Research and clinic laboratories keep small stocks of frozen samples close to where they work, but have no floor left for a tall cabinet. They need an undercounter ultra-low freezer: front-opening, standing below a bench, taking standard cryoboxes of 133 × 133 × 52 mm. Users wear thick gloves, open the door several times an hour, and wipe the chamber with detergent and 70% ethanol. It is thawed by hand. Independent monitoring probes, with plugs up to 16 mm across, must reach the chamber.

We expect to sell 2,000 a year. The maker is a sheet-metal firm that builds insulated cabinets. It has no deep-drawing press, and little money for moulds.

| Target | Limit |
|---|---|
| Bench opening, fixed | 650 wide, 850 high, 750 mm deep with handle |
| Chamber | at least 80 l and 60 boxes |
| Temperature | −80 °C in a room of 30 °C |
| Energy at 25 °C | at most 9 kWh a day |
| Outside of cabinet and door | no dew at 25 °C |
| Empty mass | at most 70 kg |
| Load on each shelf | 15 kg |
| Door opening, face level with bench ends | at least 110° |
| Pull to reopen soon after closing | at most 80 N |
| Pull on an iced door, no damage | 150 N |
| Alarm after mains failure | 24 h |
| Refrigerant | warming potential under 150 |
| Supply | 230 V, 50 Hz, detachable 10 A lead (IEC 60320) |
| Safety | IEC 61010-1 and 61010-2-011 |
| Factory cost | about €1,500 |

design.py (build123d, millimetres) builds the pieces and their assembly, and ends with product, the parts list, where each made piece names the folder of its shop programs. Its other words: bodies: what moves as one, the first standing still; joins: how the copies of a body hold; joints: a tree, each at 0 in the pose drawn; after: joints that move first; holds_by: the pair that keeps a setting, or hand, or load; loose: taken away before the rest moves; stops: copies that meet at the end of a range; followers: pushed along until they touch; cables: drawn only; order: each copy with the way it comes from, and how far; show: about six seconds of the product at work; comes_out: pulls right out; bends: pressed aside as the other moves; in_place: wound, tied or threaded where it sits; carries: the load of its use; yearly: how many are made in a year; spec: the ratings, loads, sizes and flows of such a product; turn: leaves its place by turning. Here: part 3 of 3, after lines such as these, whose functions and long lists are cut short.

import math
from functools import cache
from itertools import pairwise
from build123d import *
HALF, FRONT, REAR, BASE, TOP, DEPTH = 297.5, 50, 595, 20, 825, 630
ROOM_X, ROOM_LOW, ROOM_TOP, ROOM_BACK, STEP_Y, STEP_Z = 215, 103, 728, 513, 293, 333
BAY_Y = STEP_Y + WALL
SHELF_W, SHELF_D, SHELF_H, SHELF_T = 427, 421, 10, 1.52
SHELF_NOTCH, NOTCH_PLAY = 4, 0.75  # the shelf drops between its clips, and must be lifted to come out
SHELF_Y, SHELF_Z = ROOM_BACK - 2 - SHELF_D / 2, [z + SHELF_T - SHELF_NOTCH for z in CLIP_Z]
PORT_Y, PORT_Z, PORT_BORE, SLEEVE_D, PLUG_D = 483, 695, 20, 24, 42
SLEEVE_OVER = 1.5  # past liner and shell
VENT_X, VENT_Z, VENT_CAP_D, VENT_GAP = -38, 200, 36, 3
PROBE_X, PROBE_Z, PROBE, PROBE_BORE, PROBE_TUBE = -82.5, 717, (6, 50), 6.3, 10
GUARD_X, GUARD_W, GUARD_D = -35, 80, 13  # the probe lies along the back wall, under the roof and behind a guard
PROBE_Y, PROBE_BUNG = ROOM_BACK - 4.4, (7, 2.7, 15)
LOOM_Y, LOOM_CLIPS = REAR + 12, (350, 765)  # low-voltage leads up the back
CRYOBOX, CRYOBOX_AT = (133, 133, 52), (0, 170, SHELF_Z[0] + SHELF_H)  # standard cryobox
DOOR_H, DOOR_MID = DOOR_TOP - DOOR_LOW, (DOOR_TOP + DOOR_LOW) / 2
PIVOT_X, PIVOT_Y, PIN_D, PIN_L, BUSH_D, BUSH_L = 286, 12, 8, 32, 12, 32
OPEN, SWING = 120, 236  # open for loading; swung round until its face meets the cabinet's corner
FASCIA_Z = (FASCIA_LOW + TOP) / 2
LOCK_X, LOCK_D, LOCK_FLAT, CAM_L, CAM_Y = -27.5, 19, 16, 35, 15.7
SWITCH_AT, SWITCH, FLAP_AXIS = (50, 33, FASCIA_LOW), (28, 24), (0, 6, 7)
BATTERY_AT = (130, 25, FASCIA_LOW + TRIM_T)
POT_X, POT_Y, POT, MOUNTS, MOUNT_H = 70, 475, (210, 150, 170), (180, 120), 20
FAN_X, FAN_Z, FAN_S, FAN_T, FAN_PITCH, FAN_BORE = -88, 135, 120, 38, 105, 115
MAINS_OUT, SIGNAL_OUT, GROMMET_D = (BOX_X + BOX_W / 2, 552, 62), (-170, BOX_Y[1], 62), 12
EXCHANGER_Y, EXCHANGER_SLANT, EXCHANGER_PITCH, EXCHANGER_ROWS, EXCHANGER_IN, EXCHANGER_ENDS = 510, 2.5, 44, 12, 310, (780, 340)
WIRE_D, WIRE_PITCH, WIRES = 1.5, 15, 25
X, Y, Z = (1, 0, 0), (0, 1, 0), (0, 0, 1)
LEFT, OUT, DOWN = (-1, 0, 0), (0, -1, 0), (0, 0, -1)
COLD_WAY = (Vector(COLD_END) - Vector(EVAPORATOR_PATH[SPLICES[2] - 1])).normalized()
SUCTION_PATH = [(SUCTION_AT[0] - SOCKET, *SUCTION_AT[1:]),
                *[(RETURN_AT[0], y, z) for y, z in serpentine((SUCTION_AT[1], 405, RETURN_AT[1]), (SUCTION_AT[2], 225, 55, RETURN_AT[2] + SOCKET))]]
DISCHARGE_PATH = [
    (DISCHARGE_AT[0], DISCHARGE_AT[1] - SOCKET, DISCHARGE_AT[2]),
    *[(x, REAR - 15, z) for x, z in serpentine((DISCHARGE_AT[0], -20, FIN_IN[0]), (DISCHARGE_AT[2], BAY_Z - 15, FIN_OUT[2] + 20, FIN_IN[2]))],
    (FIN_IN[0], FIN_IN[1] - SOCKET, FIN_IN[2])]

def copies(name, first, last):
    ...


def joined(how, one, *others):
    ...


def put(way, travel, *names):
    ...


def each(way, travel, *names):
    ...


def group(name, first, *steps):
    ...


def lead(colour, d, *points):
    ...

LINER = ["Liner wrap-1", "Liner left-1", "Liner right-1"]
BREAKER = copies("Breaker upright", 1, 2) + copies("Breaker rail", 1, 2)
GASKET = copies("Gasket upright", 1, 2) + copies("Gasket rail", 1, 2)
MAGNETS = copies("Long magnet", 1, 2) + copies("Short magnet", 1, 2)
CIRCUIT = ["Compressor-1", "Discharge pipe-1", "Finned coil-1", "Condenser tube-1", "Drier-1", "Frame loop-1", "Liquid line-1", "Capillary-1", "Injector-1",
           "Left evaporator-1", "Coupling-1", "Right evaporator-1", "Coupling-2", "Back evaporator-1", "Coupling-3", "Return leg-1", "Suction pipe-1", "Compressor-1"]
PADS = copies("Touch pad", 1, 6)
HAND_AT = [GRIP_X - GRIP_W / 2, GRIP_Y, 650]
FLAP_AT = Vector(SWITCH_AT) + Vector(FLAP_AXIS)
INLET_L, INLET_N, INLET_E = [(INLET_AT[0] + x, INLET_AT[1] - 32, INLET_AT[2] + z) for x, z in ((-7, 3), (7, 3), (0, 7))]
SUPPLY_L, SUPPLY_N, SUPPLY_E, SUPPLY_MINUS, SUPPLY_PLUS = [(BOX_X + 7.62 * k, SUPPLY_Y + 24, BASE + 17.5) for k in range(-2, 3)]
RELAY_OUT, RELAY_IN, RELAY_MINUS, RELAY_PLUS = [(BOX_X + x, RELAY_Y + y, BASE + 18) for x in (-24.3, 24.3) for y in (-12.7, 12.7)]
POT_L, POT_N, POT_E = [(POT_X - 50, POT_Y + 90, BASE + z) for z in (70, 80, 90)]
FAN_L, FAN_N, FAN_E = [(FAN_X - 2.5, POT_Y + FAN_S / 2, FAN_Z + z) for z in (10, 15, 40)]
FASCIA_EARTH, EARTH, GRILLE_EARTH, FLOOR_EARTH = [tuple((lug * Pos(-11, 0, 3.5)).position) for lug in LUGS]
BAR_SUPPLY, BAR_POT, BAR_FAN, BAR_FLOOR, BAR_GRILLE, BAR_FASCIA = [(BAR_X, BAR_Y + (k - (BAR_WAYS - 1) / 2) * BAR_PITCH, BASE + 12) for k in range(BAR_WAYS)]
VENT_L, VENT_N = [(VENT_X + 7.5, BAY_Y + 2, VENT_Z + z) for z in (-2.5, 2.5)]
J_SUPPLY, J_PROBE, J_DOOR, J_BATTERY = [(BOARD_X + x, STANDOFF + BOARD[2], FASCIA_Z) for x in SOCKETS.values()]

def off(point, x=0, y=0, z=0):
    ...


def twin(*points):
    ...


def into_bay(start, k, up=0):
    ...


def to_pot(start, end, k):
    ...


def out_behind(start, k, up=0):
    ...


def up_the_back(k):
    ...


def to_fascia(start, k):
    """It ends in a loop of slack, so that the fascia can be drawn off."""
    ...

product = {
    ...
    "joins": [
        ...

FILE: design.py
        # the tubes lie on liner and breaker in heat paste, under adhesive foil tape
        *[[tube, wall, "glue"] for tube, wall in zip(("Back evaporator-1", "Left evaporator-1", "Right evaporator-1"), LINER)],
        *joined("glue", "Frame loop-1", *BREAKER),
        *[[a, b, "solder"] for a, b in pairwise(CIRCUIT)],
        *joined("solder", "Return leg-1", "Liquid line-1"), *joined("solder", "Board-1", "LED display-1"),
        # barbed darts in the door panel's grooves, and self-clinching fasteners
        *joined("press", "Door panel-1", *GASKET, "Inner seal-1"), *joined("press", "Fascia-1", *copies("Standoff", 1, 4), *copies("Clinch nut", 1, 2)),
        *joined("press", "Fan bracket-1", *copies("Clinch nut", 3, 4)), *joined("press", "Compressor tray-1", *copies("Clinch nut", 5, 10)),
        *joined("press", "Port sleeve-1", "Port bung-1"), *joined("press", "Probe tube-1", "Probe bung-1"), *joined("press", "Valve ring-1", "Vent valve-1", "Port sleeve-2"),
        *joined("press", "Cable duct-1", *copies("Duct bung", 1, 2)),
        # a rivet nut folds to a collar behind the sheet; it is drawn unset
        *joined("crimp", "Back-1", *copies("Rivet nut", 1, 4)), *joined("crimp", "Left side-1", *copies("Rivet nut", 5, 6)),
        *joined("crimp", "Right side-1", *copies("Rivet nut", 7, 8)), *joined("crimp", "Floor-1", "Rivet nut-9"),
        *joined("snap", "Fan bracket-1", "Bracket grommet-1"), *joined("snap", "Floor-1", "Return grommet-1", "Loop grommet-1"),
        *joined("snap", "Mains box-1", "Mains inlet-1", "Grommet-1", "Grommet-2"), *joined("snap", "Fascia-1", "Door switch-1"),
        *[[f"Shelf clip-{k + 1}", LINER[1 + k // 2 % 2], "rests"] for k in range(8)], *[["Shelf-1", clip, "rests"] for clip in copies("Shelf clip", 1, 4)],
    ],
    "joints": [
        {"name": "door", "type": "hinge", "on": "cabinet", "moves": "door", "at": [PIVOT_X, PIVOT_Y, DOOR_MID], "axis": Z, "range": [0, SWING]},
        {"name": "lock", "type": "hinge", "on": "cabinet", "moves": "lock", "at": [LOCK_X, 0, FASCIA_Z], "axis": OUT, "range": [0, 90],
         "holds_by": ["Lock plug-1", "Lock barrel-1"]},
        {"name": "flap", "type": "hinge", "on": "cabinet", "moves": "flap", "at": FLAP_AT, "axis": X, "range": [-20, 4]},
        {"name": "fan", "type": "hinge", "on": "cabinet", "moves": "rotor", "at": [FAN_X - 15, POT_Y, FAN_Z], "axis": X},
        {"name": "vent", "type": "slide", "on": "cabinet", "moves": "poppet", "at": [VENT_X, BAY_Y, VENT_Z], "axis": OUT, "range": [0, 3], "holds_by": "load"},
        {"name": "box", "type": "slide", "on": "cabinet", "moves": "box", "at": off(CRYOBOX_AT, z=26), "axis": OUT, "range": [0, 900],
         "loose": True, "after": {"door": OPEN}},
        # the shelf is lifted clear of its clips, and two hands carry it out
        {"name": "shelf", "type": "slide", "on": "cabinet", "moves": "shelf", "at": [0, SHELF_Y, SHELF_Z[1]], "axis": Z, "range": [0, 20],
         "loose": True, "after": {"door": OPEN}},
        {"name": "cap", "type": "slide", "on": "cabinet", "moves": "cap", "at": [VENT_X, STEP_Y, VENT_Z], "axis": OUT, "range": [0, 20],
         "comes_out": True, "holds_by": ["Vent cap-1", "Port sleeve-2"], "after": {"door": OPEN}},
        {"name": "port", "type": "slide", "on": "cabinet", "moves": "plug", "at": [HALF, PORT_Y, PORT_Z], "axis": X, "range": [0, 25],
         "loose": True, "holds_by": ["Port plug-1", "Port sleeve-1"]},
    ],
    "stops": [{"joint": "door", "at": 0, "between": ["Gasket upright-1", "Left side-1"]},
              {"joint": "door", "at": SWING, "between": ["Door pan-1", "Right side-1"]},
              {"joint": "shelf", "at": 0, "between": ["Shelf-2", "Shelf clip-5"]}],
    "bends": [["Inner seal-1", seat] for seat in BREAKER + copies("Mitre seal", 1, 4)],
    "followers": [{"joint": "flap", "between": ["Switch flap-1", "Door pan-1"], "toward": -1}],
    "cables": [
        lead("brown", 2.4, INLET_L, off(INLET_L, y=-10), off(RELAY_IN, z=10), RELAY_IN),
        lead("brown", 2.4, RELAY_IN, off(RELAY_IN, -8, -6, 14), off(SUPPLY_L, z=16), SUPPLY_L),
        lead("blue", 2.4, INLET_N, off(INLET_N, y=-10), off(SUPPLY_N, z=16), SUPPLY_N),
        lead("green", 2.4, INLET_E, off(INLET_E, y=-8, z=4), off(EARTH, -6, -14, 30), off(EARTH, z=14), EARTH),
        lead("green", 2.4, BAR_SUPPLY, off(BAR_SUPPLY, z=26), off(SUPPLY_E, z=16), SUPPLY_E),
        lead("brown", 2.4, *to_pot(RELAY_OUT, POT_L, -2.5)), lead("blue", 2.4, *to_pot(SUPPLY_N, POT_N, 0)), lead("green", 2.4, *to_pot(BAR_POT, POT_E, 2.5)),
        *[lead(colour, 1.7, *into_bay(a, k, 2.2), off(b, -10, 20), b)
          for colour, a, b, k in (("brown", RELAY_OUT, FAN_L, -1.8), ("blue", SUPPLY_N, FAN_N, 0), ("green", BAR_FAN, FAN_E, 1.8))],
        lead("green", 2.4, *into_bay(BAR_FLOOR, 0, -2.5), off(MAINS_OUT, 25, -20, -10), off(MAINS_OUT, 25, -145, -10), off(FLOOR_EARTH, y=15, z=-15), FLOOR_EARTH),
        lead("green", 2.4, *out_behind(BAR_GRILLE, 0, -2.4), off(GRILLE_EARTH, -15, 12), GRILLE_EARTH),
        # the vent is heated while the compressor runs
        *[lead(colour, 1.7, a, off(a, -15), off(a, -22, z=25), off(b, 20, 130, 22), off(b, 10, 40, 22), off(b, y=12), b)
          for colour, a, b in (("brown", POT_L, VENT_L), ("blue", POT_N, VENT_N))],
        *[lead(colour, 1.6, *to_fascia(a, k), off(J_SUPPLY, k, 10), off(J_SUPPLY, k))
          for colour, a, k in (("red", SUPPLY_PLUS, -1), ("black", SUPPLY_MINUS, 0.7), ("orange", RELAY_PLUS, 2.4))],
        lead("black", 1.6, SUPPLY_MINUS, off(SUPPLY_MINUS, z=14), off(RELAY_MINUS, z=14), RELAY_MINUS),
        *twin((GUARD_X - PROBE[1] / 2, PROBE_Y, PROBE_Z), (PROBE_X + 6, PROBE_Y, PROBE_Z), *[(PROBE_X, y, PROBE_Z) for y in (ROOM_BACK, REAR + 4)],
              (PROBE_X - 4, LOOM_Y, PROBE_Z + 6), *up_the_back(4.6), off(J_PROBE, y=14), J_PROBE),
        lead("green", 2.2, *to_fascia(BAR_FASCIA, -2.9), off(FASCIA_EARTH, z=18), FASCIA_EARTH),
        *twin(off(SWITCH_AT, z=18), off(SWITCH_AT, -10, 5, 30), off(J_DOOR, 20, 24, 8), off(J_DOOR, y=12), J_DOOR),
        *twin(off(BATTERY_AT, z=15), off(BATTERY_AT, -15, 10, 32), off(J_BATTERY, 20, 28, 12), off(J_BATTERY, y=12), J_BATTERY),
    ],
    "order": [
        {"put": ["Liner wrap-1"]}, *each(OUT, 500, "Probe clip-1", "Probe guard-1"), put(LEFT, 30, "Liner left-1"), put(X, 30, "Liner right-1"),
        group("coil", "Left evaporator-1", *each(DOWN, 30, "Injector-1", "Capillary-1"), put(OUT, 20, "Coupling-1"),
              {"put": ["Right evaporator-1"], "path": [[0, -12, 0], [500, 0, 0]]}, put(Y, 20, "Coupling-2"), put(Y, 400, "Back evaporator-1"),
              put(COLD_WAY, 20, "Coupling-3"), {"put": ["Return leg-1"], "path": [12 * COLD_WAY, [0, 400, 0]]},
              put(Z, 600, "Liquid line-1"), {"put": ["Frame loop-1"], "path": [Vector(0, -12).rotate(Axis.Z, EXCHANGER_SLANT), [600, 0, 0]]}),
        put(Y, 500, "@coil"), put(LEFT, 30, *copies("Slot cover", 1, 2)), put(X, 30, *copies("Slot cover", 3, 4)), *each(OUT, 40, *BREAKER),
        {"put": copies("Mitre seal", 1, 4), "in_place": "poured"},
        group("floor", "Floor-1", put(Z, 20, "Nut plate-1", "Return grommet-1", "Loop grommet-1")), put(DOWN, 300, "@floor"),
        group("roof", "Roof-1", put(DOWN, 80, "Hinge anchor-1"), put(DOWN, 80, "Nut plate-2")), put(Z, 100, "@roof"),
        group("left", "Left side-1", put(X, 40, "Base rail-1", "Tongue pocket-1")), put(LEFT, 60, "@left"),
        group("right", "Right side-1", put(LEFT, 40, "Base rail-2", "Tongue pocket-2")), put(X, 60, "@right"),
        put(Y, 30, "Back-1"), put(Y, 20, *copies("Rivet nut", 1, 9)),
        put(X, 100, "Port sleeve-1"), put(Y, 600, "Port sleeve-2", "Cable duct-1", "Probe tube-1"),
        # the foam of cabinet and door goes in as a liquid and rises there
        put(Y, 600, "Cabinet foam-1"),
        put(Y, 30, "Fill patch-1", *copies("Cable clip", 1, 2), "Earth lug-4"), put(Y, 30, "Floor earth screw-1"),
        {"group": "valve", "steps": [{"put": ["Vent valve-1", "Vent poppet-1"]}, put(Y, 20, "Valve ring-1")]}, put(OUT, 400, "@valve"),
        {"put": ["Probe-1"], "path": [[-70, 0, 0], [0, -500, 0]]}, put(Y, 30, "Probe bung-1"),
        group("compressor", "Compressor-1", put(Y, 20, "Discharge pipe-1"), put(OUT, 20, "Finned coil-1"), put(X, 30, "Suction pipe-1")),
        group("condenser", "Condenser tube-1", put(OUT, 20, *copies("Condenser wire", 1, WIRES), *copies("Condenser stay", 1, 2)),
              put(Y, 20, *copies("Condenser wire", WIRES + 1, 2 * WIRES)), put(Z, 20, "Drier-1"), put(OUT, 60, "@compressor")),
        group("bracket", "Fan bracket-1", put(Z, 10, *copies("Clinch nut", 3, 4)), put(X, 40, "Bracket grommet-1")),
        group("tray", "Compressor tray-1", put(DOWN, 10, *copies("Clinch nut", 5, 10))),
        group("mains box", "Mains box-1", put(Y, 40, "Mains inlet-1", "Grommet-2"), put(X, 40, "Grommet-1")),
        group("machine", "@condenser", put(DOWN, 20, *copies("Rubber mount", 1, 4)), put(Z, 15, *copies("Mount screw", 5, 8)),
              put(DOWN, 50, "@tray"), put(LEFT, 60, "@bracket"), put(LEFT, 30, "Fan frame-1", "Fan rotor-1"), put(LEFT, 50, *copies("Fan screw", 1, 4)),
              put(Z, 30, "Power supply-1", "Relay-1", "Earth bar-1"),
              put(DOWN, 20, *copies("Mount screw", 1, 4), *copies("Supply screw", 1, 2), *copies("Bay screw", 1, 2), "Earth screw-2"),
              put(Z, 30, *copies("Bay screw", 3, 6), "Earth lug-2"), put(Z, 30, "Earth nut-2"), put(Z, 70, "@mains box"), put(Z, 20, *copies("Bay screw", 7, 8))),
        put(DOWN, 800, "@machine"), put(DOWN, 20, *copies("Tray screw", 1, 4)),
        group("grille", "Grille-1", put(OUT, 20, "Earth screw-3"), *each(Y, 12, "Earth lug-3", "Earth nut-3")),
        {"put": ["@grille"], "path": [[0, 5, 0], [0, 0, 64], [620, 0, 0]]}, put(Y, 40, *copies("Rear screw", 1, 8), "Air baffle-1"),
        put(Y, 40, *copies("Baffle screw", 1, 2), "Duct bung-2"),
        *[group(name, name, put(way, 750, magnet)) for name, magnet, way in zip(GASKET, MAGNETS, (Z, Z, X, X))],
        group("gasket", "@" + GASKET[0], put(DOWN, 30, "@" + GASKET[2]), put(Z, 30, "@" + GASKET[3]), put(X, 30, "@" + GASKET[1])),
        group("door", "Door pan-1", {"put": copies("Nut plate", 3, 4), "path": [[20, 0, 0], [0, 40, 0]]},
              put(DOWN, 40, "Hinge bush-1", "Wear strip-1"), put(Z, 40, "Hinge bush-2", "Lock keeper-1"),
              *each(Y, 60, "Door panel-1", "Door foam-1", "Inner seal-1", "@gasket"),
              put(DOWN, 10, "Fill patch-2", "Handle bracket-1"), put(Z, 10, "Handle bracket-2"), put(OUT, 50, "Handle-1"),
              put(DOWN, 20, *copies("Bracket screw", 1, 2), *copies("Handle screw", 1, 2)), put(Z, 20, *copies("Bracket screw", 3, 4), *copies("Handle screw", 3, 4))),
        {"put": copies("Shelf clip", 1, 2) + copies("Shelf clip", 5, 6), "path": [[0, 0, 5.5], [20, 0, 0]]},
        {"put": copies("Shelf clip", 3, 4) + copies("Shelf clip", 7, 8), "path": [[0, 0, 5.5], [-20, 0, 0]]},
        {"put": copies("Shelf", 1, 2), "path": [[0, 0, 2 * SHELF_NOTCH], [0, -500, 0]]}, put(OUT, 500, "Vent cap-1", "Cryobox-1"),
        group("top hinge", "Top hinge-1", put(Z, 40, "Hinge pin-2")), put(Z, 50, "@top hinge"), put(OUT, 20, *copies("Anchor screw", 1, 2), "Duct bung-1"),
        group("board", "Board-1", put(OUT, 20, "LED display-1"), put(OUT, 20, *PADS)),
        # barrel and plug go in together from the front and only the cam is screwed on from behind
        group("fascia", "Fascia-1", put(X, 10, "Clinch nut-1"), put(LEFT, 10, "Clinch nut-2"), put(OUT, 20, *copies("Standoff", 1, 4)),
              *each(OUT, 10, "Face panel-1", "Window-1"), put(OUT, 40, "Lock barrel-1"), *each(Y, 60, "Lock nut-1", "Lock plug-1"),
              put(DOWN, 30, "Door switch-1", "Switch flap-1"), put(Y, 60, "@board"), put(Y, 60, *copies("Board screw", 1, 4), "Battery-1"),
              put(DOWN, 20, "Earth screw-1"), *each(Z, 12, "Earth lug-1", "Earth nut-1")),
        put(OUT, 160, "@fascia"), put(LEFT, 20, "Side screw-1"), *each(X, 100, "Side screw-2", "Port bung-1", "Port plug-1"),
        # the door is lifted on to the top pin while it stands open
        {"put": ["@door"], "turn": {"at": [PIVOT_X, PIVOT_Y, DOOR_MID], "axis": Z, "angle": 90}, "path": [[0, 0, -25], [0, -150, 0]]},
        group("bottom hinge", "Bottom hinge-1", put(DOWN, 40, "Hinge pin-1")), put(DOWN, 40, "@bottom hinge"), put(DOWN, 10, "Door rest-1", "Foot washer-1"),
        put(DOWN, 30, *copies("Hinge screw", 1, 4), "Rest screw-1"), put(DOWN, 10, "Nut-1"),
        *[step for k in range(1, 5) for step in (group(f"foot {k}", f"Foot-{k}", put(Z, 35, f"Foot nut-{k}")), put(DOWN, 35, f"@foot {k}"))],
    ],
    "show": [{"light": True, "seconds": 0.5}, {"move": {"door": OPEN, "fan": 720}, "seconds": 1.6}, {"move": {"box": 60}, "seconds": 0.7},
             {"move": {"box": 0}, "seconds": 0.7}, {"move": {"door": 0, "fan": 1440}, "seconds": 1.6}, {"move": {"lock": 90}, "seconds": 0.9}],
    "carries": [{"on": [shelf], "newtons": 200} for shelf in copies("Shelf", 1, 2)],
    "spec": {
        "size": [595, 690, 825], "grams": 60000, "volts": 230, "watts": 450, "range_c": [-86, 32],
        "wetted": [*LINER, "Shelf-1", "Shelf-2", "Probe guard-1", "Door panel-1"], "meets": ["water", "ethanol"],
        "loads": [{"in": "Condenser tube-1", "bar": 25}, {"in": "Left evaporator-1", "bar": 12}, {"on": "Handle-1", "newtons": 200, "way": OUT, "at": HAND_AT}],
        "flows": [{"of": "refrigerant", "bar": 18, "in": off(DISCHARGE_PATH[0], y=3), "out": off(SUCTION_PATH[0], 3), "bore": 0.55},
                  {"of": "air", "bar": 0.03, "in": [VENT_X + 2.5, BAY_Y, VENT_Z + 2.5], "out": [VENT_X, STEP_Y + 20, VENT_Z], "open": {"vent": 3}, "shut": {"vent": 0}, "bore": 1}],
        "acts": [
            {"act": "turn the key", "joint": "lock", "from": 90, "to": 0, "grip": "Lock plug-1", "at": [LOCK_X, -4, FASCIA_Z], "hold": "Fascia-1",
             "by": ["tumblers of the bought lock"], "curve": [[90, 150], [80, 100], [10, 100], [0, 150]], "source": "worked"},
            {"act": "door", "joint": "door", "from": 0, "to": OPEN, "grip": "Handle-1", "at": HAND_AT, "hold": "Floor-1",
             "by": [*MAGNETS, "suction"], "curve": [[0, 49], [0.3, 30], [1, 6], [4, 2], [OPEN, 2]], "source": "worked"},
            {"act": "slide a box out", "joint": "box", "from": 0, "to": 250, "grip": "Cryobox-1", "at": off(CRYOBOX_AT, y=-40, z=26), "hold": "Shelf-1",
             "by": [["Cryobox-1", "Shelf-1"], "ice"], "curve": [[0, 2.5], [3, 1], [250, 1]], "source": "worked"},
            {"act": "lift", "joint": "shelf", "from": 0, "to": 20, "grip": "Shelf-2", "at": [0, SHELF_Y - SHELF_D / 2, SHELF_Z[1] + SHELF_H / 2], "hold": "Floor-1",
             "by": ["weight"], "curve": [[0, 23], [20, 23]], "source": "worked"},
            {"act": "close the door", "joint": "door", "from": OPEN, "to": 0, "grip": "Handle-1", "at": HAND_AT, "hold": "Floor-1",
             "by": [*MAGNETS, "back pressure"], "curve": [[OPEN, 2], [4, 3], [1, 10], [0.3, -10], [0, -31]], "source": "worked"},
            {"act": "push cap", "joint": "port", "from": 0, "to": 25, "grip": "Port plug-1", "at": [HALF + 1, PORT_Y, PORT_Z], "hold": "Right side-1",
             "by": [["Port plug-1", "Port sleeve-1"]], "curve": [[0, 20], [10, 10], [19, 0], [25, 0]], "source": "worked"},
            {"act": "push cap", "joint": "cap", "from": 0, "to": 20, "grip": "Vent cap-1", "at": [VENT_X, STEP_Y - SLEEVE_OVER - VENT_GAP - 1, VENT_Z], "hold": "Floor-1",
             "by": [["Vent cap-1", "Port sleeve-2"]], "curve": [[0, 35], [5, 18], [11, 0], [20, 0]], "source": "worked"},
        ],
    },
}
